We need a six-axis robot arm on its own pedestal, for a rental firm that hires out MIG welding cells to people who make aluminium trays. The cells move from customer to customer, get knocked about and are run by whoever is on shift. The arm has to carry 20 kg at 3.1 m reach, measured to the wrist centre, with the load's centre up to 150 mm ahead of the tool flange and 100 mm off its axis. It goes out with a bought 350 A torch, wire feeder and laser seam sensor, but other tools must fit too, so the flange is ISO 9409-1-50. I want at least 130 deg/s on the three big joints and 350 on the wrist, the tool point back within 0.1 mm, and no dead sector as it swings round. Without torch and hoses, the wrist must go through a 220 mm wide gap.

Their fixtures expect the robot's foot 600 mm above the floor, bolted down within a 700 mm square. Robot, pedestal and welding kit together stay under 800 kg, so that their forklift can move it in one go. Supply is 400 V three-phase through a separate cabinet that isn't your job. Gears and electronics should be sealed to IP65. Their fitters must be able to swap the wrist or the cables without opening anything that holds oil.

We'll build 400 a year. Keep it under €30,000 each to make, without the welding kit. We're an iron and aluminium foundry with a machine shop. Patterns are fine, but there's no money for permanent dies, and our gear people only cut straight spur teeth.

---

**What the brief comes to at each joint**

The hardest case is the arm stretched level. The shoulder then holds an estimated 3,000 N m. Moving the payload's centre 150 mm ahead of the flange adds 20 × 9.81 × 0.15 = 29 N m. At the wrist, the load's centre lies up to √(303² + 100²) = 319 mm from the axes' crossing, which is 63 N m.

**1. Split the reach, with a motor at the elbow**

The reach is 175 mm of shoulder offset, a 1,290 mm link arm, and a forearm of 1,635 mm with a 50 mm offset: 175 + 1,290 + 1,636 = 3,101 mm. A parallelogram could keep the elbow motor low, but it locks before 180 degrees, and folding back over a fixture takes more. The elbow here turns 290 degrees. Its 12 kg motor costs the shoulder only 12 × 9.81 × 1.29 = 152 N m.

**2. Hold the arm without a balancer**

A spring or gas balancer would relieve the shoulder, but it adds mass, cost and a part that rental users neglect. A 5 kW motor with 22 N m at stall drives a 171:1 cycloidal reducer: 22 × 171 × 0.85 = 3,200 N m continuous, 8,000 peak. That leaves about 170 N m, so every kilogram beyond the elbow matters.

**3. Iron up to the elbow, aluminium beyond it**

Base, column and link arm are ductile iron, which is stiff and cheap. The forearm is A356. Its extension weighs about 7 kg. In iron it would gain 11 kg at 2.27 m, or 245 N m, more than the shoulder has to spare. All are sand castings. At 400 a year they need only patterns and core boxes, and hollow closed sections come from the cores.

**4. Keep the wrist motors behind the elbow**

Motors in the wrist would need no long shafts. But moving three 4.1 kg motors 2 m forward adds 240 N m, and dropping 6.6 kg of shafts returns only 120. That uses most of the margin, and the 78 mm square motors would thicken the wrist.

So three shafts run inside one another: a 40 mm tube, a 25 mm tube and a 12 mm bar. Two motors stand 100 mm off the shaft line and drive by 1:1 toothed belts. The third is in line, behind a metal bellows coupling. The outer tube turns at 400/6 × 80 = 5,330 rpm. Taken as pinned over its longest span of 852 mm, and carrying the other two shafts, its first whirling speed is about 6,200 rpm.

**5. Put the bevel gears ahead of the reducers**

Bought stock mitre gears turn the drive round the corners, because we can't cut bevels. Three hobbed spur gears carry A6 forward along one side of the fork. The reducers come last, so they divide the gears' play. For example, 0.05 mm at a bevel's 18 mm pitch radius is 0.05/18/63 × 303 = 0.013 mm at the load's centre.

| Joint | Needs, N m | Rated / peak, N m | Speed, deg/s |
|---|---|---|---|
| A1 | acceleration only | 1,960 / 4,900 | 180 |
| A2 | 3,030 | 3,200 / 8,000 | 155 |
| A3 | about 850, estimated | 1,225 / 3,060 | 160 |
| A4 | 63 and the hand's own weight | 82 / 178 | 400 |
| A5 | 63 and the hand's own weight | 78 / 156 | 400 |
| A6 | 20 | 50 / 100 | 600 |

The stretched arm's inertia about A1 is estimated at 750 kg m². At peak torque, A1 reaches full speed in about half a second.

**6. Swing past a full circle with the cables in the middle**

A motor on the A1 axis would block the best path for the cables. It therefore stands behind the shoulder and drives a hollow reducer through a 24-tooth pinion and a 92-tooth wheel: 35 × 92/24 = 134:1. Cables rise through an acetal tube with a 70 mm bore, sealed off from the oil.

A fixed stop would leave a dead sector. Instead, a 28 mm pin drags a pivoted lever aside before it lands, which allows ±185 degrees. The lever then stands aslant, so at peak torque the pin takes 4,900/0.23 = 21 kN.

**7. Make wrist and cables exchangeable**

The wrist is a closed unit. It plugs into three splines and is held by four M10 screws, and a dowel keeps A4's zero. The cable set is made on the bench with its plugs on. The link arm's hub covers are split, so they close round it. Base, motor plate, extension and torch clamp each locate on a round pin and a diamond pin, which tolerates a small difference in hole pitch.

**8. Raise it on a welded pedestal**

Four 12 mm walls stand between a 620 mm square floor plate and a 480 mm square, 35 mm thick top. I take 10 kN m of tilting moment: the shoulder's peak, plus weight standing off the A1 axis. On the diagonal that is 10,000/(2 × 0.283) = 18 kN per M20 screw. The top is machined after welding, so that distortion doesn't reach the robot's seat.

The forklift needs a hold that the load can't tip out of. Two 120 × 80 × 5 mm tubes, 420 mm long, are therefore welded outside the wall under the connectors and the one opposite, 470 mm above the floor and 570 mm apart between centres. They close round forks up to 100 mm wide, stay within the 700 mm square and leave the anchors free. As A1 turns all round, the folded arm can strike them, as it can the pedestal. The controller must therefore keep hand and torch out of the whole 700 mm square below the robot's foot.

The arm travels folded, in the pose drawn below but with A1 at −90 degrees. It then points away from the truck, which drives in with the connectors on its right, and the brakes hold it. The supply hose is unplugged and coiled up first. The mass centre lies an estimated 0.1 m at most from the A1 axis.

**Making**

- Iron sand castings: base, column, link arm.
- Aluminium sand castings: arm housing, extension, wrist input housing, wrist body, tilting housing. Hollow rooms are cored, and seats are milled and bored.
- Laser-cut steel: hub and belt covers, bottom plate, connector panel, motor slides, brackets, pedestal walls and foot.
- Sawn steel tube: fork pockets.
- Turned or milled: pulleys, spacers, sleeves, flange, cheek, resolver box, torch mount.
- Hobbed and hardened: A1 pinion and spur gears.
- Bought: six servomotors with brakes and resolvers, six reducers, mitre gears, bearings, seals, belts, coupling, connectors and welding kit.

**Assembly**

1. Weld the pedestal, machine its top and paint it.
2. Join column, A1 reducer, cable tube and base on an open stand.
3. Fit the A2 reducer and both main motors, then the link arm.
4. Fit the elbow with its reducer, motor and stop block.
5. Slide in the nested shafts. Add extension, pulleys and belts, then the bench-built wrist.
6. Fit the coupling, motor plate and wrist motors. Tension the belts with the motors' slides and check them through the window below.
7. Lay in the cable set, close the split covers and screw on the bottom plate.
8. Lower the robot onto the pedestal's pins. Fill the gear rooms and zero the axes.
9. Add feeder, torch and hoses.

**Check against the brief**

- 20 kg at 3.1 m: to be tested. A2 has about 6 % in hand on an estimated load. The 6.4 kg feeder and its 2.4 kg plate, if they stay on with a full payload, take 6.4 × 9.81 × 1.74 + 2.4 × 9.81 × 1.71 = 150 N m, which is nearly all of that, and the supply hose comes on top. Either the buyer agrees to take them off for such loads, or A2 needs a stronger motor, which its 3,700 N m reducer allows. A heat run must then confirm it.
- Load 150 mm ahead and 100 mm off axis: met at the wrist; 63 N m, and a few more for the hand's own weight, against 78 at A5 and 82 at A4. A2's share is in the test above.
- Speeds: met; 155 deg/s is the slowest main joint, against 130, and 400 the slowest wrist joint, against 350.
- No dead sector: 370 degrees as drawn; to be confirmed once A1's stop is resized, which must leave 360.
- Return within 0.1 mm: to be tested.
- 220 mm gap: met; 186 mm across the wrist, including the zeroing gauge.
- ISO 9409-1-50 flange and 400 V supply: met; seven M6 threads and a 6 mm pin on a 50 mm circle, and 400 V motors.
- Foot at 600 mm, within a 700 mm square: met; the floor plate is 620 mm, and the pedestal 570 + 120 = 690 mm across its fork pockets.
- Under 800 kg: met; 550 + 157 + 12 = 719 kg. But unbolted, the floor plate resists only 719 × 9.81 × 0.31 = 2,190 N m, less than the stretched arm's moment. So the arm must be folded into its travelling pose before the anchors are undone; that leaves 719 × 9.81 × 0.1 = 705 N m. The width of their forks is still to be asked: over 100 mm they don't enter the pockets.
- IP65 for gears and electronics: to be tested. The cable room in the base has an open weep hole on purpose.
- Wrist and cable swap without opening oil: met. For the cables, the robot must be lifted off its pedestal to reach the bottom plate. The column needs lifting eyes for that, which aren't in the model yet. It must then be bolted to an open stand, so that nobody reaches under a hanging 550 kg. The rental firm gets one of the stands that we assemble on, to be bolted to its workshop floor.
- €30,000: not costed; bought parts, castings and machine hours must be priced before release. Sand castings, stock mitre gears, repeated motor types and the missing balancer serve it.
- Knocked about and run by any shift: not shown. The stops must first catch a full-speed hit. How hard the knocks are must be asked of the rental firm, and the motors, plugs and gauges that stand out checked against them.

Trade-offs, of which the first two must still change:

- The cables' tightest loops are estimated at 59, 81 and 129 mm radius at A1, A2 and the elbow. Makers advise 89, 136 and 136 mm for driven flexing, so the cable set is a wearing part. As 400 V and the earth links flex in it, the loops must be opened to those radii, and will stand out further at A2 and the elbow. A1's must be shown to fit the base's cable room over the whole swing, or the room be deepened.
- The hard stops are meant for motor torque and slow jogging. A1's pin bears its peak torque at about 900 MPa, 70 % of its yield. A2's puts 8,000/0.135 = 59 kN, or 30 MPa, on a 50 mm buffer, which isn't shown to hold. After a full-speed hit the stops are replaced. Pin, lever and buffers must be resized to catch the loaded arm at full speed, at A1 ½ × 750 × 3.14² = 3,700 J, and more for the rotor and wheel that spin with it; that may cost A1 some of its 10 spare degrees.
- With the welding hoses on, software must hold A4 within 180 and A6 within 120 degrees.
- The outer shaft runs about 14 % below its estimated whirling speed, which needs a run-up test. If it shakes, A4 must be slowed towards the 350 deg/s asked for, or the long span get another bearing.

**Still open**

Not yet in the model below:

- Full-speed stops and wider cable loops. As drawn, both needs are missed, and each holds up release.
- Lifting eyes on the column, for taking the robot off its pedestal.

design.py (build123d, millimetres) builds the pieces and their assembly, and ends with product, the parts list, where each made piece names the folder of its shop programs. Its other words: bodies: what moves as one, the first standing still; joins: how the copies of a body hold; joints: a tree, each at 0 in the pose drawn; couples: gears, screws, belts and cables; cables: drawn only; order: each copy with the way it comes from, and how far; show: about six seconds of the product at work; stands: false if it is held, hung or bolted down; mounted: what a wall, door or bench holds; yearly: how many are made in a year; spec: the ratings, loads, sizes and flows of such a product; drives: what moves each axis; tools: tool points with their payload; harnesses: wires and cables with their ends, holds and runs, cut to length. Part 1 of 5:

FILE: design.py
"""Six-axis industrial robot, 20 kg at 3.1 m, on its pedestal and dressed for MIG welding."""
import math
from bisect import bisect
from functools import cache
from itertools import accumulate
from typing import NamedTuple

from build123d import *


# Metric screws: pitch, clearance hole, head, key, counterbore.
METRIC = {3: (0.5, 3.4, 5.5, 2.5, 6.5), 4: (0.7, 4.5, 7, 3, 8), 5: (0.8, 5.5, 8.5, 4, 10), 6: (1, 6.6, 10, 5, 11), 8: (1.25, 9, 13, 6, 15),
          10: (1.5, 11, 16, 8, 18), 12: (1.75, 13.5, 18, 10, 22), 16: (2, 17.5, 24, 14, 28), 20: (2.5, 22, 30, 17, 40)}
WAYS = {"+x": (1, 0, 0), "-x": (-1, 0, 0), "+y": (0, 1, 0), "-y": (0, -1, 0), "+z": (0, 0, 1), "-z": (0, 0, -1)}


def face(way, x=0, y=0, z=0):
    """The plane through a point that looks that way."""
    return Plane((x, y, z), (0, 1, 0) if "x" in way else (1, 0, 0), WAYS[way])


def polar(r, angle):
    return r * math.cos(math.radians(angle)), r * math.sin(math.radians(angle))


def ring(d, count, start=None):
    """Places on a pitch circle; they straddle the x axis unless start is given."""
    return [polar(d / 2, (180 / count if start is None else start) + 360 * k / count) for k in range(count)]


def corners(u, v):
    return [(u, v), (-u, v), (-u, -v), (u, -v)]


class Bolts(NamedTuple):
    """A screwed joint. The face is the mouth of the threads and looks toward the heads, which bear grip above it."""
    face: Plane
    spots: list
    size: int
    grip: float
    length: float
    head: str = "ISO4762"

    @property
    def pitch(self):
        return METRIC[self.size][0]

    @property
    def thread(self):
        return math.ceil(self.length - self.grip + 1.6 * self.pitch)

    @property
    def drilled(self):
        return math.ceil(self.thread + 2 * self.pitch)

    @property
    def seat_d(self):
        return round(2 * math.hypot(*self.spots[0])) + METRIC[self.size][4]

    def on(self, place):
        return self._replace(face=Plane((place.location if isinstance(place, Plane) else place) * self.face.location))

    def places(self, frame):
        return [frame * self.face.location * Pos(u, v, self.grip) for u, v in self.spots]


class Bore(NamedTuple):
    """Stepped holes below a face: (diameter, depth from the face) for each step, each with a lead-in."""
    face: Plane
    steps: list
    lead: float = 0.5
    spots: list = [(0, 0)]

    @property
    def opposite(self):
        """The same holes in the piece that lies on the face."""
        return self._replace(face=Plane(self.face.location * Rot(180, 0, 0)), spots=[(u, -v) for u, v in self.spots])

    def places(self, frame, depth=0):
        return [frame * self.face.location * Pos(u, v, -depth) for u, v in self.spots]


class Turned(NamedTuple):
    """A turned piece from z = 0 upward: (diameter, length) of each step outside and inside, and the chamfer on its edges."""
    outside: list
    inside: list = []
    edge: float = 0.5

    @property
    def length(self):
        return sum(length for _, length in self.outside)


class Motor(NamedTuple):
    """A servomotor with its flange on z = 0 and its shaft toward +z."""
    square: int
    length: int
    flange: int
    pilot: int
    circle: int
    screw: int
    hole: float
    shaft: int
    shaft_l: int
    key: int
    key_out: int

    def bolts(self, seat, length, packing=0):
        return Bolts(seat, ring(self.circle, 4), self.screw, self.flange + packing, length)


class Reducer(NamedTuple):
    """A reducer with its case's seat on z = 0 and its output hub toward +z."""
    flange_d: int
    flange_t: int
    spigot_d: int
    spigot_l: int
    hub_d: int
    hub_top: int
    case_screws: tuple  # pitch circle, count, size, length
    hub_screws: tuple  # pitch circle, count, size, grip, length
    sunk: float = 0  # of the case screws' heads

    @property
    def case_bolts(self):
        circle, count, size, length = self.case_screws
        return Bolts(Plane.XY, ring(circle, count), size, self.flange_t - self.sunk, length)

    @property
    def hub_bolts(self):
        circle, count, *screw = self.hub_screws
        return Bolts(Plane.XY.offset(self.hub_top), ring(circle, count), *screw)


class Key(NamedTuple):
    """A parallel key to DIN 6885 on +x of its shaft: its width, how far it stands out and is sunk, and its length."""
    shaft: int
    key: int
    key_out: float
    sunk: float
    length: int

    def set_screw(self, hub, z, size, length):
        """It bears on the key, and only keeps the hub from sliding."""
        return Bolts(face("+x", hub / 2, 0, z), [(0, 0)], size, self.shaft / 2 + self.key_out + length - hub / 2, length, "ISO4026")


class DiamondPin(NamedTuple):
    """A flat-sided locating pin: its size and length, how far its head stands out, head and shank across, and the width of its two lands."""
    d: int
    length: int
    out: int
    head: float
    shank: float
    land: float

    def place(self, holes, frame):
        """In the last of the holes, with its lands across the line to the round pin or pilot."""
        (u0, v0), (u1, v1) = [(0, 0), *holes.spots][-2:]
        return holes.places(frame, -self.out)[-1] * Rot(0, 0, math.degrees(math.atan2(v1 - v0, u1 - u0))) * Rot(180, 0, 0)


class Spline(NamedTuple):
    """A sliding involute spline."""
    module: float
    teeth: int
    length: int

    @property
    def tip_d(self):
        return round(self.module * (self.teeth + 2), 1)

    @property
    def bore(self):
        return round(self.module * (self.teeth - 2), 1)

    @property
    def neck_d(self):
        return round(self.module * (self.teeth - 2.6), 1)


def set_screw(shaft, hub, z, size, length):
    """A set screw along -x through a hub, with its tip on the shaft's flat."""
    return Bolts(face("+x", hub / 2, 0, z), [(0, 0)], size, shaft / 2 - FLAT_DEPTH + length - hub / 2, length, "ISO4026")


def motor_sockets(m):
    """The mouths of a motor's power and resolver sockets."""
    power = face("+z", 92, 0, -232) if m == BIG_MOTOR else face("+x", m.square / 2 + 13, 0, -0.73 * m.length)
    return power, face("+x", m.square / 2 + 9, 0, -0.93 * m.length)


# ---------------------------------------------------------------- axes and pose
PEDESTAL_H = 600
SHOULDER_OUT, SHOULDER_UP, LINK, ELBOW_OFFSET, FOREARM, HAND = 175, 575, 1290, 50, 1635, 153
POSE = {"A1": -120, "A2": -98, "A3": 163.5, "A4": -43, "A5": -35, "A6": -13}
RANGE = {"A1": (-185, 185), "A2": (-175, 60), "A3": (-120, 170), "A4": (-350, 350), "A5": (-130, 130), "A6": (-350, 350)}
BASE = Pos(0, 0, PEDESTAL_H)
COLUMN = BASE * Rot(0, 0, POSE["A1"])
LINK_ARM = COLUMN * Pos(SHOULDER_OUT, 0, SHOULDER_UP) * Rot(0, POSE["A2"], 0)
ARM = LINK_ARM * Pos(LINK, 0, 0) * Rot(0, POSE["A3"], 0)
WRIST = ARM * Pos(FOREARM, 0, ELBOW_OFFSET) * Rot(POSE["A4"], 0, 0)
TILT = WRIST * Rot(0, POSE["A5"], 0)
TOOL = TILT * Pos(HAND, 0, 0) * Rot(POSE["A6"], 0, 0)
STOCK, SMALL_STOCK, DRAFT = 4, 2, 1.5  # machining stock on large and small castings
PLAY, LARGE_PLAY = 0.04, 0.14  # off an h7 spigot or a shaft, and off a milled spigot or a loose pin
FLAT_L, FLAT_DEPTH = 12, 0.5  # under a set screw
EDGE_BREAK = 0.4  # on the cut edges of pedestal, castings and motor plate that a hand meets
CORD, CORD_GROOVE, CORD_AT, HUB_RING = 3, 4, 11, 165  # O-rings: cord, groove's width, place along a spigot, bore on the A1 hub
SQUEEZED = 0.8  # what is left of a seal's height
OVERRUN = 2  # degrees from the ends of A2's and A3's ranges to their buffers
# Zeroing: at these angles the feeler of each gauge cartridge drops into a notch on the other link; A6 has two line marks.
ZERO_AT = {"A1": 47, "A2": -90, "A3": 90, "A4": 0, "A5": 0, "A6": 0}
GAUGE_WALL, FEELER_GAP, NOTCH_L, NOTCH_DEPTH = 12, 2, 8, 1.5
GAUGE_THREAD = Bolts(Plane.XY, [(0, 0)], 8, 0, 8)

BIG_MOTOR = Motor(146, 305, 14, 130, 165, 10, 11, 28, 60, 8, 3)
MID_MOTOR = Motor(126, 230, 12, 110, 145, 8, 9, 24, 50, 8, 3)
SMALL_MOTOR = Motor(78, 190, 10, 70, 90, 5, 6.5, 16, 50, 5, 2)
A1_GEAR = Reducer(380, 31, 320, 40, 250, 75, (356, 16, 12, 50), (200, 8, 16, 28, 50))
A2_GEAR = Reducer(290, 27, 246, 70, 220, 52, (268, 16, 12, 45), (168, 12, 16, 21, 45))
A3_GEAR = Reducer(222, 20, 182, 48, 160, 42, (202, 12, 10, 40), (124, 12, 12, 18, 35))
A4_GEAR = Reducer(110, 30, 85, 13, 84, 34, (100, 12, 4, 35), (56, 8, 5, 12, 20), 4.5)
A5_GEAR = Reducer(80, 16, 62, 22, 60, 24, (72, 12, 4, 25), (46, 8, 5, 4.5, 12))
A6_GEAR = Reducer(70, 14, 56, 20, 54, 24, (64, 12, 3, 20), (44, 8, 4, 3.5, 10))
A1_COLLAR, INPUT_HUB, A4_HOLLOW, A4_SPLINE_Z = (332, 64), 45, 26, 38
A1_SEGMENT_R, A1_SEGMENT_T, A1_SEGMENT_ANGLE = 198, 12, 80  # under the front of the A1 flange; it ends inside the connector housing
GEARS = {"A1": A1_GEAR, "A2": A2_GEAR, "A3": A3_GEAR, "A4": A4_GEAR, "A5": A5_GEAR, "A6": A6_GEAR}
INPUT_JOURNAL = {A1_GEAR: 104, A2_GEAR: 28, A3_GEAR: 28, A4_GEAR: 40, A5_GEAR: 24, A6_GEAR: 24}
RATIO = {"A1": 35, "A2": 171, "A3": 145, "A4": 80, "A5": 63, "A6": 41}
A1_MODULE, A1_WHEEL_TEETH, A1_PINION_TEETH, A1_WHEEL_Z = 2.5, 92, 24, (314, 336)
BACKLASH = 0.06  # of the module, off each gear

# ---------------------------------------------------------------- pedestal and base
FOOT, FOOT_T, BASE_TOP, BASE_ROOF, TUBE_D = 480, 31, 170, 135, 80
TOP_T, WALL_T, PEDESTAL_W, TOP_HOLE, TOP_PIN_DEPTH = 35, 12, 450, 240, 21
FLOOR_W, FLOOR_T, FLOOR_HOLE, ANCHOR_PITCH, ANCHOR_D = 620, 20, 360, 540, 26
WALL_H = PEDESTAL_H - TOP_T - FLOOR_T
WINDOW_W, WINDOW_MARGIN = 246, 85
LIFT_TUBE, LIFT_TUBE_T, LIFT_TUBE_L, LIFT_Z = (120, 80), 5, 420, 470  # takes a forklift's forks up to 100 wide
HOUSING_X, HOUSING_W, HOUSING_H, PANEL_X = (-360, -198), 180, 238, -350
GATE_PAD, GATE_PAD_W, PANEL_LEDGE = face("+x", FOOT / 2 + 1), 76, 18
PANEL, PANEL_WINDOW = (148, 186, 6), (108, 146)
PANEL_FACE = Plane((PANEL_X, 0, 122), (0, -1, 0), (-1, 0, 0))
POWER_SOCKET_AT, DATA_SOCKET_AT, EARTH_AT, POWER_CUTOUT = (0, -42), (0, 12), (-36, 50), (86, 36)
# Rows: place along, from and to across, from and to along the pull, fullness, parting.
UPRIGHT = Plane((0, 0, 0), (0, 0, 1), (0, 1, 0))  # rows along z, across x, pulled along y
BASE_ROWS = [(24, -236, 236, -236, 236, 3.4, 0), (50, -225, 225, -225, 225, 2.9, 0), (85, -213, 213, -213, 213, 2.3, 0),
             (120, -208, 208, -208, 208, 2, 0), (144, -205, 205, -205, 205, 2, 0), (160, -194, 194, -194, 194, 2, 0)]
A1_SEAT = face("-z", z=240)
BASE_BOLTS = Bolts(Plane.XY, corners(200, 200), 20, 28, 60)
# One round pin locates the base. The other is flat-sided and only keeps it from turning, so the two pitches may differ by 0.2
BASE_PINS = Bore(face("-z"), [(12, 16)], 0.5, [(165, 212), (-165, -212)])
BASE_PIN_D, BASE_PIN_L, BASE_PIN_OUT = 12, 32, 12
BASE_DIAMOND = DiamondPin(BASE_PIN_D, BASE_PIN_L, BASE_PIN_OUT, 11.95, 12.03, 2.5)
# The bottom plate closes the cable room; it lies in a recess, with its screws' heads above the foot's face
BOTTOM_R, BOTTOM_TAIL, BOTTOM_CORNER, BOTTOM_T, BOTTOM_GAP, BOTTOM_SEAT = 228, (-356, 88), 14, 3, 1.5, face("-z", z=7)
BOTTOM_BOLTS = Bolts(BOTTOM_SEAT, [*(polar(221, 21 * k) for k in range(-7, 8)), *((x, y) for x in (-272, -340) for y in (-80, 80)), (-347, 0)], 5, BOTTOM_T, 10, "ISO7380")
WEEP_D = 8  # under the cable tube: what runs down the cables leaves through the pedestal
BASE_BORE = Bore(face("+z", z=BASE_TOP), [(A1_GEAR.hub_d, 5), (111, 11), (TUBE_D, 40)], 1)
A1_CASE_BOLTS, A1_HUB_BOLTS = A1_GEAR.case_bolts.on(A1_SEAT), A1_GEAR.hub_bolts.on(A1_SEAT)
PANEL_BOLTS = Bolts(Plane.XY, corners(64, 83), 6, PANEL[2], 12, "ISO7380")
SOCKET_BOLTS = Bolts(face("+z", *POWER_SOCKET_AT, PANEL[2]), corners(51.5, 16), 4, 4, 10)  # size 16 B bulkhead housing
EARTH_BOLT = Bolts(Plane.XY, [(0, 0)], 6, 1.6, 8)
EARTH_WASHER, BOND_WASHER = (6.4, 11, 0.7), (8.4, 15, 0.8)  # DIN 6798; their teeth
PANEL_EARTH = EARTH_BOLT.on(face("-z", *EARTH_AT))
BASE_EARTHS, EARTH_SPOT_D = [EARTH_BOLT.on(face("-x", -219, y, 165)) for y in (-25, 25)], 44  # behind the panel
BOND_BOLT = Bolts(Plane.XY, [(0, 0)], 8, 2, 12)  # outside, for the cell's 16 mm2 bonding lead and for the pedestal's strap
BASE_BONDS, PEDESTAL_BOND = [BOND_BOLT.on(face("-x", PANEL_X, y, 226)) for y in (-55, 55)], BOND_BOLT.on(face("-x", -FOOT / 2, 150, -TOP_T / 2))
OIL_WAY_R, OIL_WAY_END, OIL_WAY_D, DRAIN_SPOT_D = 70, 62, 12, 26  # down through the A1 hub, and out through the base under it
A1_DRAIN = Bolts(face("+y", 0, 195, 147), [(0, 0)], 16, 0, 12)
A1_GAUGE_R = 208
A1_NOTCH = face("+z", -A1_GAUGE_R, 0, HOUSING_H)
BASE_HOLDER = Bolts(face("-z", -145, 0, BASE_ROOF + 2), [(0, 0)], 8, 0, 10)
CABLE_TUBE, TUBE_Z = Turned([(TUBE_D - PLAY, 22), (110, 6), (TUBE_D - PLAY, 203)], [(70, 231)], 1), 137
STOP_R, STOP_D, LEVER_X, LEVER_L, LEVER_W, LEVER_T, LEVER_SWING = 300, 28, -232, 106, 24, 20, 46
STOP_PIN, STOP_SOCKET_DEPTH = Turned([(STOP_D - LARGE_PLAY, 150)], edge=1), 50  # 45 HRC: A1's peak torque bends it to 70 % of its yield
LEVER_PIVOT, LEVER_BORE = Bolts(face("+z", LEVER_X, 0, HOUSING_H), [(0, 0)], 10, 0, 13), 12.2
STOP_SLEEVE, SLEEVE_GRIP, DOWEL_DEPTH = (20, 34, LEVER_T), 0.6, 30  # the lever lands on polyurethane
SLEEVE_AT = Vector(60, (LEVER_W + STOP_SLEEVE[1]) / 2).rotate(Axis.Z, LEVER_SWING)
LEVER_STOPS = Bore(LEVER_PIVOT.face, [(STOP_SLEEVE[0], DOWEL_DEPTH)], 0.5, [(-SLEEVE_AT.X, side * SLEEVE_AT.Y) for side in (1, -1)])

# ---------------------------------------------------------------- column
SKIRT_R, SKIRT_TOP, DECK_TOP, GEAR_ROOF, PAD_TOP = 192, 338, 362, 342, 372
SHOULDER_RIM, MOTOR_WALL, HOOD, HOOD_FROM = -68, 135, (166, 34), [(104, 133), (272, 290)]
RIM_FACE_D = 380  # the shoulder is faced beyond the sweep of the link arm's hub face
SKIRT_FLAT = Plane(Rot(0, 0, -40) * Pos(174, 0, SKIRT_TOP) * Rot(0, 55, 0))  # cast; it leaves the link arm room to squeeze the front buffer
A1_MOTOR_ANGLE = 160
A1_MOTOR_AT = polar(A1_MODULE * (A1_WHEEL_TEETH + A1_PINION_TEETH) / 2, A1_MOTOR_ANGLE)
MOTOR_PAD_ROWS = [(270, -176, -60, -26, 60, 3, 0), (325, -202, -56, -32, 114, 4, 0), (352, -218, -54, -34, 140, 7, 0), (PAD_TOP + STOCK, -218, -54, -34, 140, 7, 0)]
STOP_LUG_ROWS = [(150, 336, 412, -40, 40, 4, 0), (240, 336, 402, -30, 30, 4, 0), (326, 336, 398, -27, 27, 4, 0)]
# Pear-shaped outlines across a joint's axis: y, radius on the axis, and the x, z and radius of a second circle.
SHOULDER_PEARS = [(SHOULDER_RIM - STOCK, 154, -58, -250, 58), (0, 157, -56, -250, 64), (70, 149, -60, -244, 56), (135, 135, -70, -226, 44),
                  (200, 122, -36, -110, 46), (280, 107, -4, -30, 84)]
SHOULDER = Pos(SHOULDER_OUT, 0, SHOULDER_UP)
A2_SEAT = face("-y", SHOULDER_OUT, -25, SHOULDER_UP)
A1_MOTOR_SEAT, A2_MOTOR_SEAT = face("+z", *A1_MOTOR_AT, PAD_TOP), face("+y", SHOULDER_OUT, MOTOR_WALL, SHOULDER_UP)
A1_BORE = Bore(A1_SEAT, [(A1_GEAR.spigot_d, 24)], 1)
TUBE_SEAL_BORE = Bore(face("-z", z=GEAR_ROOF), [(100, 11), (84, 22)], 1)
A1_MOTOR_BORE = Bore(A1_MOTOR_SEAT, [(BIG_MOTOR.pilot, 5), (72, 64)], 1)
A2_BORE = Bore(face("-y", SHOULDER_OUT, SHOULDER_RIM, SHOULDER_UP), [(A2_GEAR.flange_d + 2, 43), (A2_GEAR.spigot_d, 78)], 1)
A2_MOTOR_BORE = Bore(A2_MOTOR_SEAT, [(BIG_MOTOR.pilot, 5), (62, 22), (50, 32)], 1)
A2_CASE_BOLTS = A2_GEAR.case_bolts.on(A2_SEAT)
A1_MOTOR_BOLTS, A2_MOTOR_BOLTS = BIG_MOTOR.bolts(A1_MOTOR_SEAT, 30), BIG_MOTOR.bolts(A2_MOTOR_SEAT, 30)
STOP_SOCKET = Bore(face("-z", STOP_R, 0, 340), [(STOP_D, STOP_SOCKET_DEPTH)], 1)
STOP_SET = set_screw(STOP_D, 50, STOP_SOCKET_DEPTH / 2, 8, 10).on(Pos(STOP_SOCKET.face.origin))
STOP_FLAT_Z, STOP_SPOT_D = STOP_PIN.length - STOP_SOCKET_DEPTH / 2, 34
A1_FILLER = Bolts(face("+y", 62, 190, 281), [(0, 0)], 16, 0, 12)
SKIRT_THREAD, SKIRT_PAD = Bolts(face("+y", -112, 170, 268), [(0, 0)], 8, 0, 8), (36, 44, 6)
A1_GAUGE_AT, LEDGE_R, LEDGE_SPOT_D = polar(A1_GAUGE_R, 180 - ZERO_AT["A1"]), 10, 16
A1_GAUGE = GAUGE_THREAD.on(face("+z", *A1_GAUGE_AT, HOUSING_H + FEELER_GAP + GAUGE_WALL))
BRACKET, BRACKET_FOOT, BRACKET_EYE = (70, 30, 16), 6, 22  # carries the cartridges of A2 and A3
BRACKET_BOLTS = Bolts(face("+y"), [(52, 0), (63, 0)], 5, BRACKET_FOOT, 12)
BRACKET_GAUGE = GAUGE_THREAD.on(face("+x", GAUGE_WALL, BRACKET_EYE))
A2_BRACKET = face("+x", SHOULDER_OUT, SHOULDER_RIM - FEELER_GAP, 727)
DRESS_THREADS = [Bolts(face("+x", 277, 232, 624), [(0, 0)], 8, 0, 8), Bolts(face("+x", 288, 232, 571), [(0, 0)], 8, 0, 8), Bolts(face("+y", 202, 140, 416), [(0, 0)], 10, 0, 10)]
A2_FILLER = Bolts(face("+z", SHOULDER_OUT, 30, 727), [(0, 0)], 10, 0, 8)
A2_DRAIN = Bolts(face("-y", 123, -66, 382), [(0, 0)], 16, 0, 18)  # at the bottom of the shoulder's oil room
COLUMN_HOLDER, RISER_HOLDER = (Bolts(face("-x", 47, y, z), [(0, 0)], 8, 0, 10) for y, z in ((-52, 432), (28, 425)))
A1_VENT = Bolts(face("+z", -128, -78, 346), [(0, 0)], 10, 0, 8)
COLUMN_EARTHS = [EARTH_BOLT.on(face("+z", x, y, 354)) for x, y in ((-42, -96), (-85, -70))]
# A2's end stops: the link arm's flanks land square on two buffers, one on a cast lug and one on a post
A2_BUFFER, A2_LUG_Y, A2_LUG_W, A2_LUG_FOOT = (50, 20), -168, 56, (34, 334)
BUFFER_STUD = Bolts(Plane.XY, [(0, 0)], 10, 0, 12)
A2_FRONT_STOP = BUFFER_STUD.on(SHOULDER * Rot(0, RANGE["A2"][1] + OVERRUN, 0) * Pos(135, -140, -144 - A2_BUFFER[1]) * Rot(DRAFT, 0, 0))
POST, POST_STUD, POST_SPOT_D, TOMMY_D = Turned([(A2_BUFFER[0], 129)], edge=1), Bolts(face("+z", -70, -148, 342), [(0, 0)], 12, 15, 30, "ISO4026"), 54, 10
POST_THREADS = [POST_STUD._replace(face=face("-z")), BUFFER_STUD.on(Plane.XY.offset(POST.length))]
DECK_SPOTS = [(A1_VENT, 20), *((earth, EARTH_SPOT_D) for earth in COLUMN_EARTHS)]
COLUMN_SPOTS = [*DECK_SPOTS, (STOP_SET, 14), (A1_FILLER, 48), (SKIRT_THREAD, 18), (A2_FILLER, 20), (A2_DRAIN, DRAIN_SPOT_D), (COLUMN_HOLDER, 22), (RISER_HOLDER, 22),
                *zip(DRESS_THREADS, (14, 14, 22))]
COLUMN_OIL_WAYS = [(A1_VENT, 20), (A1_FILLER, 48), (A2_FILLER, 20), (A2_DRAIN, 84)]
ROTOR_SHOULDER = (34, 5.5)  # the end screw draws the A1 pinion against it
A1_PINION = Turned([(A1_MODULE * (A1_PINION_TEETH + 2), 26), (INPUT_HUB, 29)], [(BIG_MOTOR.shaft, 55)])
PINION_WASHER, PINION_END = (11, 34, 3), ROTOR_SHOULDER[1] + A1_PINION.length
PINION_BOLT = Bolts(Plane.XY.offset(BIG_MOTOR.shaft_l), [(0, 0)], 10, PINION_END + PINION_WASHER[2] - BIG_MOTOR.shaft_l, 20)  # centre hole DIN 332-D
BOX_FACE = Plane((2, MOTOR_WALL, 424), (-1, 0, 0), (0, 1, 0))
BOX, BOX_FLOOR, BOX_CORNER, LID_T, LID_ROUND, BOX_PLATE_T = (150, 100, 54), 8, 7, 8, 2, 4
LID_RECESS, GASKET, GASKET_WINDOW, GASKET_T = (147, 97, 5.5), (146.6, 96.6, 5.5), (126, 76, 8), 2
BOX_ROOMS = [(-71, 71, -38, 38), (-65, 65, -43, 42)]
BOX_PLATE, PAD_RELIEF = (-98, 118, -68, 52), (42, 134, -72, -36, 11)
BOX_PLATE_BOLTS = Bolts(Plane.XY, [(-86, 36), (-86, -30), (108, -60)], 6, BOX_PLATE_T, 12)
BOX_BOLTS = Bolts(Plane.XY, corners(46, 30), 4, BOX_FLOOR, 12)
LID_BOLTS = Bolts(Plane.XY.offset(BOX[2]), corners(68, 43), 4, 5, 12)
BOARD, BOARD_AT = (134, 50, 1.6), (0, -11, 18)
BOARD_BOLTS = Bolts(face("+z", *BOARD_AT), [(-62, -20), (62, -20), (62, 9), (-9, 9), (-62, 9)], 3, BOARD[2], 6)
STANDOFFS = BOARD_BOLTS._replace(face=face("+z", *BOARD_AT[:2], BOX_FLOOR), grip=0)
PORT_XS = [18.5 * k for k in range(-3, 4)]
BOX_SOCKETS, SOCKET_H = Bolts(face("+y", 6, BOX[1] / 2, 20), [(13 * k, -19 * (k % 2 == 0)) for k in range(-3, 4)], 16, 0, 8), 14  # M16 x 1.5
BOARD_PORTS = ("A2", "A3", "A4", "A5", "A6", "data", "A1")
# The 24 V plug is B-coded, has four poles and the other gender, so it enters no resolver's socket.
RESOLVER_PORTS = [port for port in BOARD_PORTS if port != "data"]
SPARE_PORTS, BOX_SIDE_T = Bolts(face("-x", -BOX[0] / 2, 0, 37), [(23, 0), (-23, 0)], 12, 0, 5), BOX[0] / 2 + BOX_ROOMS[0][0]  # M12 x 1.5

# ---------------------------------------------------------------- link arm
LINK_WALL, LINK_PARTING = 13, 165
SHOULDER_IN, SHOULDER_COVER, ELBOW_IN, ELBOW_COVER = 72, 188, 125, 236  # faces, out from the arm's plane
LINK_ROWS = [(*r, (4, 5), LINK_PARTING) for r in [
    (-150, -150, 150, 46, 196), (40, -150, 146, 48, 198), (130, -144, 114, 64, 202), (240, -136, 94, 106, 210), (420, -126, 88, 122, 220),
    (640, -116, 86, 128, 228), (980, -100, 82, 131, 236), (1130, -104, 94, 122, 242), (1250, -118, 117, 108, 245), (LINK + 120, -120, 120, 108, 245)]]
LINK_ENDS = dict(start=(150, "z"), end=(120, "z"), at=Plane.XZ)
COVER_T, SHOULDER_COVER_D, ELBOW_COVER_D, CONDUIT_HOLE = 4, 236, 188, 44
A2_HUB_BOLTS = A2_GEAR.hub_bolts.on(face("-y", y=A2_SEAT.origin.Y))
A3_SEAT = face("-y", y=-88)
A3_HUB_BOLTS = A3_GEAR.hub_bolts.on(face("-y", LINK, A3_SEAT.origin.Y))
LINK_PILOTS = [Bore(face("+y", 0, -SHOULDER_IN), [(A2_GEAR.hub_d, 5)], 1), Bore(face("+y", LINK, -ELBOW_IN), [(A3_GEAR.hub_d, 5)], 1)]
LINK_MOUTHS = [Bore(face("-y", 0, -SHOULDER_COVER - 18), [(SHOULDER_COVER_D + 2, 18)], 0), Bore(face("-y", LINK, -ELBOW_COVER - 12), [(ELBOW_COVER_D + 2, 12)], 0)]
SHOULDER_COVER_BOLTS = Bolts(Plane.XY, ring(SHOULDER_COVER_D - 17, 6), 5, COVER_T, 12, "ISO7380")
ELBOW_COVER_BOLTS = Bolts(Plane.XY, ring(ELBOW_COVER_D - 17, 6), 5, COVER_T, 12, "ISO7380")
SHOULDER_COVER_FACE, ELBOW_COVER_FACE = face("-y", 0, -SHOULDER_COVER), face("-y", LINK, -ELBOW_COVER)
A2_NOTCH = face("+y", A2_BRACKET.origin.Z - SHOULDER_UP + BRACKET_EYE, -SHOULDER_IN)
LINK_EARTHS = [EARTH_BOLT.on(face("-y", -40, A2_HUB_BOLTS.face.origin.Y - A2_HUB_BOLTS.grip, z)) for z in (12, -12)]
LINK_HOLDER = Bolts(face("-z", 450, -LINK_PARTING, -123), [(0, 0)], 8, 0, 10)
LINK_FLAT, LINK_FLAT_FLOOR = (24, 44), face("-y", *(LINK_HOLDER.face.origin + Vector(-12, 14, -10)))  # side-milled under it

# ---------------------------------------------------------------- arm housing and forearm
ARM_REAR, ARM_FRONT, EXTENSION_FRONT, INPUT_FRONT, ARM_WALL = -238, 690, 1270, 1450, 9
ELBOW_RIM, A3_MOTOR_Y, CUP_D, SEAM_Z, BULKHEAD = -121, 95, 190, 24, (-176, -156)
ARM_ROWS = [(ARM_REAR - STOCK, -94, 104, -108, 108, 4.5, 0), (-150, -98, 106, -106, 106, 4, 0), (0, -100, 106, -100, 100, 3, 0), (150, -96, 104, -92, 92, 2.6, 0),
            (320, -84, 103, -88, 88, 2.4, 0), (500, -71, 104, -84, 84, 2.2, 0), (ARM_FRONT + STOCK, -58, 106, -82, 82, 2, 0)]
ELBOW_PEARS = [(ELBOW_RIM - STOCK, 123, 14, -2, 118), (-60, 129, 140, -18, 84), (0, 134, 250, -26, 78), (70, 132, 165, -24, 84), (140, 128, 84, -18, 90), (215, 118, 26, -4, 98)]
FEEDER_BOSS_ROWS = [(60, 268, 420, -62, 62, 4, 0), (110, 272, 404, -52, 52, 4, 0), (140, 274, 400, -50, 50, 4, 0)]
KEEL_ROWS = [(50, -124, -110, -10, 10, 2.5, 0), (130, -154, -100, -14, 14, 2.5, 0), (215, -146, -90, -14, 14, 2.5, 0), (265, -126, -80, -13, 13, 2.5, 0), (320, -81, -68, -8, 8, 2.5, 0)]
EXTENSION_ROWS = [(ARM_FRONT - STOCK, -58, 106, -82, 82, 2, 0), (720, -57, 106, -81, 81, 2, 0), (810, -40, 104, -71, 71, 2, 0), (950, -24, 104, -63, 63, 2, 0),
                  (1100, -13, 104, -58, 58, 2, 0), (1210, -8, 106, -57, 57, 2, 0), (1252, -11, 111, -61, 61, 2, 0), (EXTENSION_FRONT + STOCK, -11, 111, -61, 61, 2, 0)]
EXTENSION_WALL, FEEDER_Z = 7, 136


def on_shafts(way, x):
    """A plane across the wrist's drive shafts."""
    return face(way, x, 0, ELBOW_OFFSET)


A3_MOTOR_SEAT = face("+y", y=A3_MOTOR_Y)
A3_BORE = Bore(face("-y", y=ELBOW_RIM), [(A3_GEAR.flange_d + 2, 33), (A3_GEAR.spigot_d, 66)], 1)
A3_MOTOR_BORE = Bore(A3_MOTOR_SEAT, [(MID_MOTOR.pilot, 5), (50, 29)], 1)
A3_CASE_BOLTS, A3_MOTOR_BOLTS = A3_GEAR.case_bolts.on(A3_SEAT), MID_MOTOR.bolts(A3_MOTOR_SEAT, 25)
REAR_BEARING_BORE = Bore(on_shafts("-x", BULKHEAD[0]), [(52, 8), (48, 24)])
ARM_FRONT_BORE = Bore(on_shafts("+x", ARM_FRONT), [(52, 14), (48, 42)])
BORE_RING, BORE_RING_FACE = (48.6, 53.2, 1.5), on_shafts("+x", ARM_FRONT - 7)  # holds the A4 shaft's fixed bearing
INPUT_D, INPUT_SPIGOT, INPUT_ROOM, INPUT_CIRCLE = (122, 110), (82, 4), 72, 102
EXTENSION_FRONT_BORE = Bore(on_shafts("+x", EXTENSION_FRONT), [(INPUT_SPIGOT[0], 5), (52, 18), (48, 32)])
EXTENSION_BOLTS = Bolts(face("+x", ARM_FRONT, 0, SEAM_Z), ring(136, 6), 10, 18, 35)
EXTENSION_PINS = Bore(face("+x", ARM_FRONT, 0, SEAM_Z), [(8, 11)], 0.5, ring(136, 2, 0))
EXTENSION_DIAMOND = DiamondPin(8, 20, 10, 7.96, 8.05, 1.6)  # the second pin: the two pitches may differ by 0.1 either way
EXTENSION_POCKET, INPUT_POCKET = (50, 34, 8, 57, 16), (44, 30, 8, 42.5, 16)  # length, width, corner, floor from the bolt circle's middle, run-out's width
RUN_OUT, RUN_OUT_L = 12, 130  # each pocket fades out at this angle, along which a ball-end driver reaches the screw
# At 17 kN a screw the wrist's joint stays shut to 1500 N m; an emergency stop gives 670. A dowel keeps A4's zero
INPUT_BOLTS = Bolts(on_shafts("+x", EXTENSION_FRONT), ring(INPUT_CIRCLE, 4, 0), 10, 13, 30)
INPUT_PIN = EXTENSION_PINS._replace(face=INPUT_BOLTS.face, spots=ring(INPUT_CIRCLE, 1, 45))
A4_SEAT = face("-x", -154)
A4_HUB_BOLTS = A4_GEAR.hub_bolts.on(on_shafts("-x", FOREARM + A4_SEAT.origin.X))
INPUT_FRONT_BORE = Bore(on_shafts("+x", INPUT_FRONT), [(A4_GEAR.hub_d, 3), (44, 20)])
FEEDER_PLATE, FEEDER_PLATE_T = (276, 570, -100, 70), 6
FEEDER_PLATE_BOLTS = Bolts(face("+z", 304, 0, FEEDER_Z), corners(12, 26), 8, FEEDER_PLATE_T, 20)
FEEDER, FEEDER_AT = (230, 130, 190), (452, -35, FEEDER_Z + FEEDER_PLATE_T)
FEEDER_BOLTS = Bolts(face("-z"), [(-30, -45), (-30, 45), (80, -45), (80, 45)], 6, FEEDER_PLATE_T, 16)
# A post over the elbow's axis holds the supply hose level with the feeder's inlet
HOSE_POST, HOSE_POST_STUD = Turned([(25, 88)], edge=1), Bolts(face("+z", 0, -72, 124), [(0, 0)], 10, 14, 30, "ISO4026")
HOSE_POST_THREADS = [HOSE_POST_STUD._replace(face=face("-z")), LINK_HOLDER._replace(face=Plane.XY.offset(HOSE_POST.length))]
# A3's end stops: a block on the arm's side stands between the link arm's two end places, with a buffer square to each flank
A3_BUFFER, A3_STOP_R, STOP_BLOCK_Y, STOP_BLOCK_TIP = (40, 15), 220, (-97, -123, -187), (262, 125)
A3_STOPS = [BUFFER_STUD.on(Rot(0, -end - side * OVERRUN, 0) * face(looks, -A3_STOP_R, -LINK_PARTING, -side * (half + A3_BUFFER[1])).location)
            for end, side, looks, half in zip(RANGE["A3"], (-1, 1), ("-z", "+z"), (89, 102))]
STOP_BLOCK_FOOT, STOP_PAD = [(165, 22), (283, 22), (283, 115), (235, 158), (205, 158), (165, 105)], (165, 283, 22, 98, 8)
STOP_BLOCK_BOLTS = Bolts(face("-y", y=STOP_BLOCK_Y[0]), [(183, 40), (224, 40), (265, 40), (183, 80)], 12, 13.5, 35)
ARM_HOLDERS = Bolts(face("+z", 0, 0, 112), [(232, 0), (-200, 0)], 8, 0, 10)
ARM_EARTH = EARTH_BOLT.on(face("+z", 170, 0, ARM_HOLDERS.face.origin.Z))
A3_BRACKET = face("-x", 0, ELBOW_RIM - FEELER_GAP, -121)
BRACKET_PAD = (BRACKET[0] + 10, 32, 12)  # inside the arm, behind the bracket's groove and screws: length, width, thickness
A3_NOTCH = face("+y", LINK + A3_BRACKET.origin.Z - BRACKET_EYE, -ELBOW_IN)
ELBOW_THREADS = Bolts(face("+y", y=192), [(118, 56), (89, 79)], 8, 0, 8)
ARM_SPOTS = [(ARM_HOLDERS, 28), (HOSE_POST_STUD, 28), (ARM_EARTH, EARTH_SPOT_D), (ELBOW_THREADS, 14)]
HOLDER_H, RISER_H, CONDUIT_D, BUNDLE_D, RISER_D, SUPPLY_D = 40, 60, 38, 33, 24, 40
BAR, BAR_PAD, BAR_FACE = (77, 16), (-10, 28, -10, 10, 4), face("-y", 1412, -57, ELBOW_OFFSET)  # carries the A4 cartridge
BAR_SEAT, BAR_SEAT_D = Plane(BAR_FACE.location * Pos(9, 0)), 50
BAR_BOLTS, BAR_GAUGE = Bolts(Plane.XY, [(0, 0), (18, 0)], 5, GAUGE_WALL, 20), GAUGE_THREAD.on(face("+z", BAR[0], 0, GAUGE_WALL))

# ---------------------------------------------------------------- wrist drive behind the elbow
PLATE, PLATE_Z, SPACER_L = (212, 194, 12, 54), 5, 70
BELT_SIDE, BELT_DROP, BELT_W, BELT_T = 60, 80, 9, 1.8  # 100 between centres: belt 370-5M
PLATE_BACK = ARM_REAR - PLATE[2]
WRIST_MOTOR_SEATS = [face("-x", PLATE_BACK, -BELT_SIDE, ELBOW_OFFSET - BELT_DROP), face("-x", PLATE_BACK, BELT_SIDE, ELBOW_OFFSET - BELT_DROP), on_shafts("-x", PLATE_BACK)]
# The A4 and A5 motors stand on slides: 6 inward to slip the belt on, then drawn outward to tension it.
SLIDE_HALF, SLIDE_T, SLIDE_TRAVEL = [(-42, 40), (5, 40), (5, 55), (30, 55), (42, 36)], 6, (6, 2)
M5_WASHER, M6_WASHER = (5.3, 10, 1), (6.4, 12, 1.6)
SLIDE_SEATS = [seat.location * Rot(0, 0, turned) for seat, turned in zip(WRIST_MOTOR_SEATS, (180, 0))]
SLIDE_BOLTS = Bolts(Plane.XY, [(17, 47), (17, -47)], 6, SLIDE_T + M6_WASHER[2], 16)
SLIDE_MOTOR_BOLTS = SMALL_MOTOR.bolts(Plane.XY.offset(SLIDE_T), 16, M5_WASHER[2])
# Through the window under the belts they are led on, plucked and looked at, and the pulleys are clamped.
HATCH_FACE, HATCH, HATCH_SEAT, HATCH_WINDOW, HATCH_WALL = face("-z", -205, 0, -90), (60, 110, 10), (62, 112, 11), (48, 80, 11), 15
HATCH_BOLTS = Bolts(Plane.XY, corners(9, 48), 4, COVER_T, 12, "ISO7380")
A6_MOTOR_BOLTS = SMALL_MOTOR.bolts(WRIST_MOTOR_SEATS[2], 90, SPACER_L)
PLATE_THREADS = [*(SLIDE_BOLTS.on(seat) for seat in SLIDE_SEATS), A6_MOTOR_BOLTS]
PLATE_BOLTS = Bolts(face("-x", ARM_REAR, 0, PLATE_Z), [(99, -25), (-99, -25), (55, -88), (-55, -88), (45, 89), (-45, 89)], 6, PLATE[2], 25)
PLATE_BORES = [Bore(seat, [(SMALL_MOTOR.pilot, PLATE[2] + 0.5)], 0.5, [(inward, 0)]) for seat, inward in zip(WRIST_MOTOR_SEATS, (2, -2, 0))]
# A dowel and a diamond pin centre the A6 motor's pilot on the shafts; in both pieces their holes are reamed in one holding with the bore.
PLATE_PINS, SMALL_DOWEL = Bore(PLATE_BOLTS.face, [(6, 11)], 0.3, [(99, -40), (-99, -40)]), (6, 20)
PLATE_PIN_HOLES = PLATE_PINS.opposite._replace(steps=[(SMALL_DOWEL[0], PLATE[2] + 0.5)])
PLATE_DIAMOND = DiamondPin(*SMALL_DOWEL, 10, 5.97, 6.04, 1)  # the two pitches may differ by 0.09 either way
SPACER_BORE = Bore(Plane.XY.offset(SPACER_L), [(SMALL_MOTOR.pilot, 5), (50, SPACER_L + 5)])
PULLEY_TEETH, PULLEY_D, PULLEY_FLANGE, PULLEY_W, GROOVE_W, GROOVE_DEPTH = 34, 53, (57, 2), 12, 3.2, 2.1  # HTD 5M
PULLEY_X, PULLEY_LIP, PULLEY_SLIT = {"A4": -217.5, "A5": -245}, 1.5, 2
# Both belts run over their motors' shafts; the rear belt's strands pass through two channels in the plate.
BELT_SPAN, CHANNEL_W, CHANNEL_DEPTH = math.hypot(BELT_SIDE, BELT_DROP), 12, 8
BELT_CHANNELS = [Plane(Plane((ARM_REAR - CHANNEL_DEPTH, 0, ELBOW_OFFSET), (0, BELT_SIDE, -BELT_DROP), (1, 0, 0)).location * Pos(0, side * (PULLEY_D + BELT_T) / 2)) for side in (1, -1)]
# The three shafts run in one another on sealed ball bearings, greased for life. Each inner ring stands between snap rings on a ground seat.
# The rearmost outer ring has a ground seat in the tube round it, whose pulley holds its flange; the steady bearings further along
# have polyurethane jackets, which take up the scatter of the drawn bore
SHAFT_D = {"A4": 40, "A5": 25, "A6": 12}
SHAFT_BEARING = {"A4": (40, 52, 7), "A5": (25, 37, 7), "A6": (12, 21, 5)}
STEADY, TUBE_BORE, JACKET_SQUEEZE = {"A5": (25, 32, 4), "A6": (12, 18, 4)}, {"A4": 36, "A5": 20.6}, 0.3
BEARING_FLANGE = {"A5": (39.8, 1.5), "A6": (23, 1.1)}
SNAP_RING, RELIEF = {"A4": (39, 43.6, 1.5), "A5": (24.4, 27.7, 1.2), "A6": (11.5, 14, 1)}, 0.1
BEARING_XS = {"A4": (BULKHEAD[0], ARM_FRONT - 14, EXTENSION_FRONT - 17), "A5": (PULLEY_X["A4"] + PULLEY_LIP, 320, 845, 1360), "A6": (PULLEY_X["A5"] + PULLEY_LIP, 160, 555, 950, 1340)}
# A pulley's nose stands in for the rearmost ring.
RING_XS = {axis: [x + shift for k, x in enumerate(xs) for shift in (-SNAP_RING[axis][2], (STEADY if k and axis in STEADY else SHAFT_BEARING)[axis][2])][axis in PULLEY_X:]
           for axis, xs in BEARING_XS.items()}
INNER = {"A4": "A5", "A5": "A6"}
SHAFT_X = {"A4": (BEARING_XS["A5"][0] + BEARING_FLANGE["A5"][1], 1440), "A5": (BEARING_XS["A6"][0] + BEARING_FLANGE["A6"][1], 1392), "A6": (-266, 1366)}
# The wrist plugs into splined bushes, which are brazed to the shafts' front ends.
SPLINES, BRAZE_GAP = {"A4": Spline(0.8, 40, 20), "A5": Spline(0.8, 26, 20), "A6": Spline(0.5, 17, 16)}, 0.1
BUSHES = {"A4": Turned([(SHAFT_BEARING["A5"][1] - BRAZE_GAP, 22), (SHAFT_D["A4"] - RELIEF, 2)], [(SPLINES["A4"].bore, 24)]),
          "A5": Turned([(29, 35)], [(SHAFT_D["A5"] - RELIEF + BRAZE_GAP, 15), (SPLINES["A5"].bore, 20)]),
          "A6": Turned([(16, 28)], [(SHAFT_D["A6"] - RELIEF + BRAZE_GAP, 12), (SPLINES["A6"].bore, 16)])}
BUSH_X = {axis: SHAFT_X[axis][1] - min(bush.outside[0][1], bush.inside[0][1]) for axis, bush in BUSHES.items()}
CROSS_CUT_Z, PULLEY_HUB_L, PULLEY_L = PULLEY_W + PULLEY_FLANGE[1], 12, {**{axis: BEARING_XS[axis][0] - x for axis, x in PULLEY_X.items()}, "motor": 17.5}
PULLEYS = {**{axis: Turned([(PULLEY_D, PULLEY_W), PULLEY_FLANGE, (SHAFT_D[axis] + 17, PULLEY_HUB_L), (SHAFT_D[axis] + 3.5, PULLEY_L[axis] - CROSS_CUT_Z - PULLEY_HUB_L)],
                           [(SHAFT_BEARING[inner][1] - 2, PULLEY_LIP), (SHAFT_D[axis], PULLEY_L[axis] - PULLEY_LIP)], 0.3) for axis, inner in INNER.items()},
           "motor": Turned([(PULLEY_D, PULLEY_W), PULLEY_FLANGE, (28, PULLEY_L["motor"] - CROSS_CUT_Z)], [(SMALL_MOTOR.shaft, PULLEY_L["motor"])])}
PULLEY_CLAMPS = {axis: Bolts(face("+y", SHAFT_D[axis] / 2 + 4.5, -PULLEY_SLIT / 2, 21), [(0, 0)], 4, 7, 16) for axis in PULLEY_X}
# An end screw draws each keyed motor pulley and its spacer against the shaft's shoulder; the spacer lies behind A4's pulley and before A5's.
SMALL_SHOULDER, BELT_STEP, PULLEY_WASHER = (24, 5.5), PULLEY_X["A4"] - PULLEY_X["A5"], (5.5, 25, 3)
PULLEY_SPACER = Turned([(28, BELT_STEP)], [(SMALL_MOTOR.shaft + 0.1, BELT_STEP)])
PULLEY_END = SMALL_SHOULDER[1] + BELT_STEP + PULLEY_L["motor"]
PULLEY_BOLT = Bolts(Plane.XY.offset(SMALL_MOTOR.shaft_l), [(0, 0)], 5, PULLEY_END + PULLEY_WASHER[2] - SMALL_MOTOR.shaft_l, 12)  # centre hole DIN 332-D
# The A6 motor drives through a metal bellows, which takes 0.2 of offset with 25 N. A key reaches the rear hub's screw through a plugged hole in the spacer.
COUPLING_X, COUPLING_D, COUPLING_L, COUPLING_HUB, JAW_W, COUPLING_SLIT, BELLOWS_D, BELLOWS_FOLDS = -298, 40, 50, 16, 12, 1, (26, 29, 38), 4
COUPLING_KEY, COUPLING_KEY_X = Key(SHAFT_D["A6"], 4, 1.5, 2.5, 14), -257
COUPLING_CLAMPS = [Bolts(face("-y", -13.5, COUPLING_SLIT / 2, z), [(0, 0)], 4, 7, 16) for z in (COUPLING_L - JAW_W / 2, JAW_W / 2)]
ACCESS_PLUG = Bolts(face("-y", -COUPLING_CLAMPS[1].face.origin.X, -SMALL_MOTOR.square / 2, PLATE_BACK - COUPLING_X - COUPLING_CLAMPS[1].face.origin.Z), [(0, 0)], 10, 0, 8)
ACCESS_DEPTH = 24

# ---------------------------------------------------------------- wrist; its gearing
WRIST_REAR, BARREL_D, BARREL_Y, FORK_Y, FORK_R, CHEEK_Y, NOSE_X, NOSE_D = A4_SEAT.origin.X, 90, (-76, 34), (36, 66), 38, (-90, -78), 132, 96
WRIST_ROWS = [(WRIST_REAR - SMALL_STOCK, -55, 55, -55, 55, 2, 0), (-136, -55, 55, -55, 55, 2, 0), (-100, -43, 42, -37, 37, 2.2, 0),
              (-78, -36, 33, -27, 27, 2.6, 0), (-45, -36, 32, -27, 27, 3, 0), (-10, -38, 31, -27, 27, 3, 0)]
BRIDGE_ROWS = [(47, -92, 50, -9, 9, 4, 0), (60, -92, 54, -25, 25, 4, 0), (78, -90, 58, -41, 41, 3.5, 0), (100, -70, 58, -48, 48, 2.6, 0),
               (122, -50, 50, -48, 48, 2, 0), (NOSE_X + SMALL_STOCK, -48, 48, -48, 48, 2, 0)]
SPUR_MODULE, SPUR_TEETH, SPUR_W, GEAR_FLOOR, GEAR_ROOM_R, COVER_H = 1.5, 22, 12, 55, 23.5, 18
SPUR_PITCH = SPUR_MODULE * SPUR_TEETH
SECOND_SHAFT = 2 * SPUR_PITCH
LARGE_BEVEL, SMALL_BEVEL = (1.5, 24, 6, 17, 30, 31), (1.25, 20, 5, 10, 21, 23)  # module, teeth, face, bore, hub, mounting distance
BEVEL_KEY = {LARGE_BEVEL: Key(LARGE_BEVEL[3], 5, 1.1, 1.9, 12), SMALL_BEVEL: Key(SMALL_BEVEL[3], 3, 1.2, 1.8, 10)}
KEY_Z = {bevel: bevel[5] - 1.5 - key.length / 2 for bevel, key in BEVEL_KEY.items()}  # from the apex
BEVEL_SEAT = {bevel: key.length + 3 for bevel, key in BEVEL_KEY.items()}
BEVEL_SET = {bevel: key.set_screw(bevel[4], bevel[5] - 5.5, size, size) for (bevel, key), size in zip(BEVEL_KEY.items(), (5, 4))}
PINION_SEALS = {"A5": (25, 42, 7), "A6": (10, 16, 4)}  # they close the wrist body's oil room
A5_PINION_Z, A6_PINION_X = LARGE_BEVEL[5] - BEVEL_SEAT[LARGE_BEVEL], -267
A5_PINION = Turned([(LARGE_BEVEL[3], BEVEL_SEAT[LARGE_BEVEL]), (20, 24), (25, 90), (SPLINES["A5"].tip_d, 64), (SPLINES["A5"].neck_d, 12), (SPLINES["A5"].tip_d, SPLINES["A5"].length)],
                   [(11, 216.5), (15, 4), (16, 4.5)], 0.3)

A6_PINION = Turned([(SPLINES["A6"].tip_d, SPLINES["A6"].length), (SPLINES["A6"].neck_d, 8), (SMALL_BEVEL[3], 276)], edge=0.3)
A5_SEAT, A6_SEAT = face("-y", y=-56), face("+x", 114)
A4_BORE = Bore(A4_SEAT, [(A4_GEAR.spigot_d, 14), (42, 123), (39, 156), (28, 179)])
A5_BORE = Bore(face("-y", y=BARREL_Y[0]), [(A5_GEAR.flange_d + 1, 20), (A5_GEAR.spigot_d, 43), (40, 70)])
TRUNNION_BORE = Bore(face("+y", y=BARREL_Y[1]), [(30, 11), (27.5, 30)], 0.3)
NOSE_BEARING_BORE = Bore(face("+x", BARREL_D / 2 + 1), [(22, 3), (19, 18), (16, 23)], 0.3)
NOSE_BEARING = (10, 19, 5)
# The bevel gears' thrust points away from the bores' shoulders. A snap ring behind each pinion shaft's bearing takes it
THRUST_RINGS = {"A5": ((38.6, 43.2, 1.5), face("-x", -LARGE_BEVEL[5] - A5_PINION.outside[1][1])),
                "A6": ((17.4, 19.6, 1), NOSE_BEARING_BORE.face.offset(NOSE_BEARING[2] - NOSE_BEARING_BORE.steps[1][1]))}
A6_BORE = Bore(face("+x", NOSE_X), [(A6_GEAR.flange_d + 1, 18), (A6_GEAR.spigot_d, 39), (29, 62)])
TRUNNION_SEAL, TRUNNION_BEARING = (30, 44, 7), (30, 42, 7)  # the seal closes the spur gears' oil room, and runs on the ground sleeve
FORK_BORE = Bore(face("+y", y=GEAR_FLOOR), [(TRUNNION_SEAL[1], 7.5), (TRUNNION_BEARING[1], 16), (38, 21)], 0.3)
SECOND_BORE = Bore(face("+y", SECOND_SHAFT, GEAR_FLOOR), [(30, 32), (27.5, 70)], 0.3)
IDLER_BORE = Bore(face("+y", SPUR_PITCH, GEAR_FLOOR), [(8, 13)], 0.3)
A4_CASE_BOLTS, A5_CASE_BOLTS, A6_CASE_BOLTS = A4_GEAR.case_bolts.on(A4_SEAT), A5_GEAR.case_bolts.on(A5_SEAT), A6_GEAR.case_bolts.on(A6_SEAT)
A5_HUB_BOLTS = A5_GEAR.hub_bolts.on(A5_SEAT)
CHEEK_END, CHEEK_ROUND, COVER_ROUND, COVER_ROOM = (68, 24), 4, 12, 6
# Each of the wrist's three oil rooms has a plug: turned up by A4 it fills the room, turned down it drains it.
COVER_PLUG, BARREL_PLUG, BRIDGE_PLUG = (Bolts(seat, [(0, 0)], 8, 0, 6) for seat in (face("+y", y=FORK_Y[1] + COVER_H - 4), face("+z", 12, -15, 38), face("-z", 82, 0, -39)))
PLUG_SPOT_D, PLUG_WAY = 16, 30
A4_NOTCH = face("-y", BAR_FACE.origin.X + BAR[0] - FOREARM, BAR_FACE.origin.Y + FEELER_GAP)
A5_NOTCH = face("-y", 43, BARREL_Y[0])
A5_GAUGE = GAUGE_THREAD.on(A5_NOTCH.offset(FEELER_GAP + GAUGE_WALL))
# These screws carry A5's torque by friction; the pins only locate the cheek
CHEEK_BOLTS = Bolts(face("-y", y=CHEEK_Y[1]), [(x, side * z) for x, z in ((56, 6.5), (73, 15), (83, 6.5)) for side in (1, -1)], 6, 6, 16)
CHEEK_PINS = Bore(CHEEK_BOLTS.face, [(6, 8)], 0.3, [(63, 15), (63, -15)])
CHEEK_PIN_HOLES = CHEEK_PINS._replace(face=face("+y", y=CHEEK_Y[1]), steps=[(6, 6.5)])
CHEEK_DIAMOND = DiamondPin(6, 14, 6, 5.98, 6.04, 1)  # the second pin: the two pitches may differ by 0.06 either way
CHEEK_PILOT = Bore(face("+y", y=CHEEK_Y[1]), [(A5_GEAR.hub_d, 2)], 0.3)
GEAR_COVER_BOLTS = Bolts(face("+y", SPUR_PITCH, FORK_Y[1]), [*corners(20, 30), (63, 0), (-63, 0)], 4, 8, 16)
SLEEVE, SLEEVE_Y = Turned([(30 - PLAY, 32)], [(21, 5), (17, 22), (21, 5)], 0.8), 23
# A sunk set screw on a flat holds each sleeve against its bevel gear's thrust
SLEEVE_SEATS = [Plane((x, SLEEVE_Y, 0), (0, 0, up), (0, 1, 0)) for x, up in ((0, 1), (SECOND_SHAFT, -1))]
SLEEVE_D, SLEEVE_FLAT_Z, SLEEVE_SPOT = TRUNNION_BORE.steps[0][0], 5, (6, 22)
SLEEVE_SET = set_screw(SLEEVE_D, 50, SLEEVE_FLAT_Z, 5, 10)
GEAR_SHAFT, GEAR_SHAFT_Y = Turned([(SMALL_BEVEL[3], BEVEL_SEAT[SMALL_BEVEL]), (12, SLEEVE.length), (14.5, 1), (SPUR_PITCH + 2 * SPUR_MODULE, SPUR_W)], edge=0.3), 10
IDLER = Turned([(SPUR_PITCH + 2 * SPUR_MODULE, SPUR_W)], [(19.02, SPUR_W)], 0.3)
IDLER_PIN = Turned([(7.97, 12), (11, 1), (7.97, SPUR_W)], edge=0.3)
SEAL_RING = Turned([(NOSE_D, 12)], [(68, 5), (75, 7)])
SEAL_RING_BOLTS = Bolts(Plane.XY, ring(86, 4), 3, 8, 14)
# Tool flange to ISO 9409-1-50-7-M6
FLANGE, FLANGE_X = Turned([(63 - PLAY, 17)], [(A6_GEAR.hub_d, 2), (20, 9), (31.5, 6)]), 136
FLANGE_BOLTS = A6_GEAR.hub_bolts._replace(face=Plane.XY.offset(2), grip=9.5, length=16)
FLANGE_HOLES = ring(50, 8, 0)
FLANGE_THREADS = Bolts(Plane.XY.offset(FLANGE.length), FLANGE_HOLES[1:], 6, 8, 16)
FLANGE_PIN = Bore(FLANGE_THREADS.face, [(6, 8)], 0.3, FLANGE_HOLES[:1])
FLANGE_DIAMOND = DiamondPin(6, 14, 7, 5.98, 6.03, 1)  # the pilot centres the tool and the pin only clocks it: its radius may be off by 0.06
RING_MARK, FLANGE_MARK = face("+z", 44, 0, SEAL_RING.length), face("+z", 34.5, 0, FLANGE.length)

# ---------------------------------------------------------------- torch and seam sensor
ADAPTER_D, ADAPTER_T, ADAPTER_ARM, ADAPTER_W, ADAPTER_H, WEDGE_H = 88, 14, (-73, -30), 36, 62, 46
TORCH_OFFSET, TORCH_TILT, TORCH_ROLL = 104, 60, 20
TORCH_D, TORCH_TOP, COLLAR_Z, NECK_D, NECK_L, NECK_BEND, NECK_R, NOZZLE_L, SADDLE_Z = 40, 112, -80, 17, 222, 30, 90, 130, -198
ADAPTER_BOLTS = Bolts(face("+x"), ring(50, 4), 6, 8, 16)
ADAPTER_PIN = Bore(face("-x"), [(6, ADAPTER_T + 1)], 0.3, FLANGE_HOLES[:1])
WEDGE = Pos(WEDGE_H, 0, 0) * Rot(0, -TORCH_TILT, 0) * Rot(0, 0, -90)  # x out along the arm, y off the slope, z up the torch
SLOPE = Plane(WEDGE * face("+y").location)
CLAMP_D, CLAMP_L, CLAMP_TAIL, CLAMP_TAIL_T, CLAMP_LUG, CLAMP_LUG_T, CLAMP_SLIT = 54, 56, 59, 16, 42, 20, 2
CLAMP_BORE = Bore(Plane.XY.offset(CLAMP_L / 2), [(TORCH_D, CLAMP_L + 1)])
CLAMP_AT = WEDGE * Pos(TORCH_OFFSET, CLAMP_TAIL_T / 2, 0)
# Two screws, a dowel and a diamond pin stand crosswise in the tail, so that the tool point returns after a touch or a torch change
TAIL_HOLES = [(59 + u, v - 8) for u, v in corners(7, 12)]
CLAMP_TAIL_BOLTS = Bolts(face("+y", -TORCH_OFFSET, -CLAMP_TAIL_T / 2), TAIL_HOLES[::2], 6, CLAMP_TAIL_T, 25)
SLOPE_PINS = PLATE_PINS._replace(face=SLOPE, spots=TAIL_HOLES[1::2])
TAIL_PINS = SLOPE_PINS._replace(face=CLAMP_TAIL_BOLTS.face.offset(CLAMP_TAIL_T), steps=[(SMALL_DOWEL[0], CLAMP_TAIL_T + 1)])
CLAMP_DIAMOND = DiamondPin(*SMALL_DOWEL, 10, 5.98, 6.04, 1)
FLUTE_D, FLUTES = 8, corners(*polar(CLAMP_D / 2 + 2, 68))
ADAPTER_RECESS = Bore(face("+x", ADAPTER_T), [(34, 3)], 0)
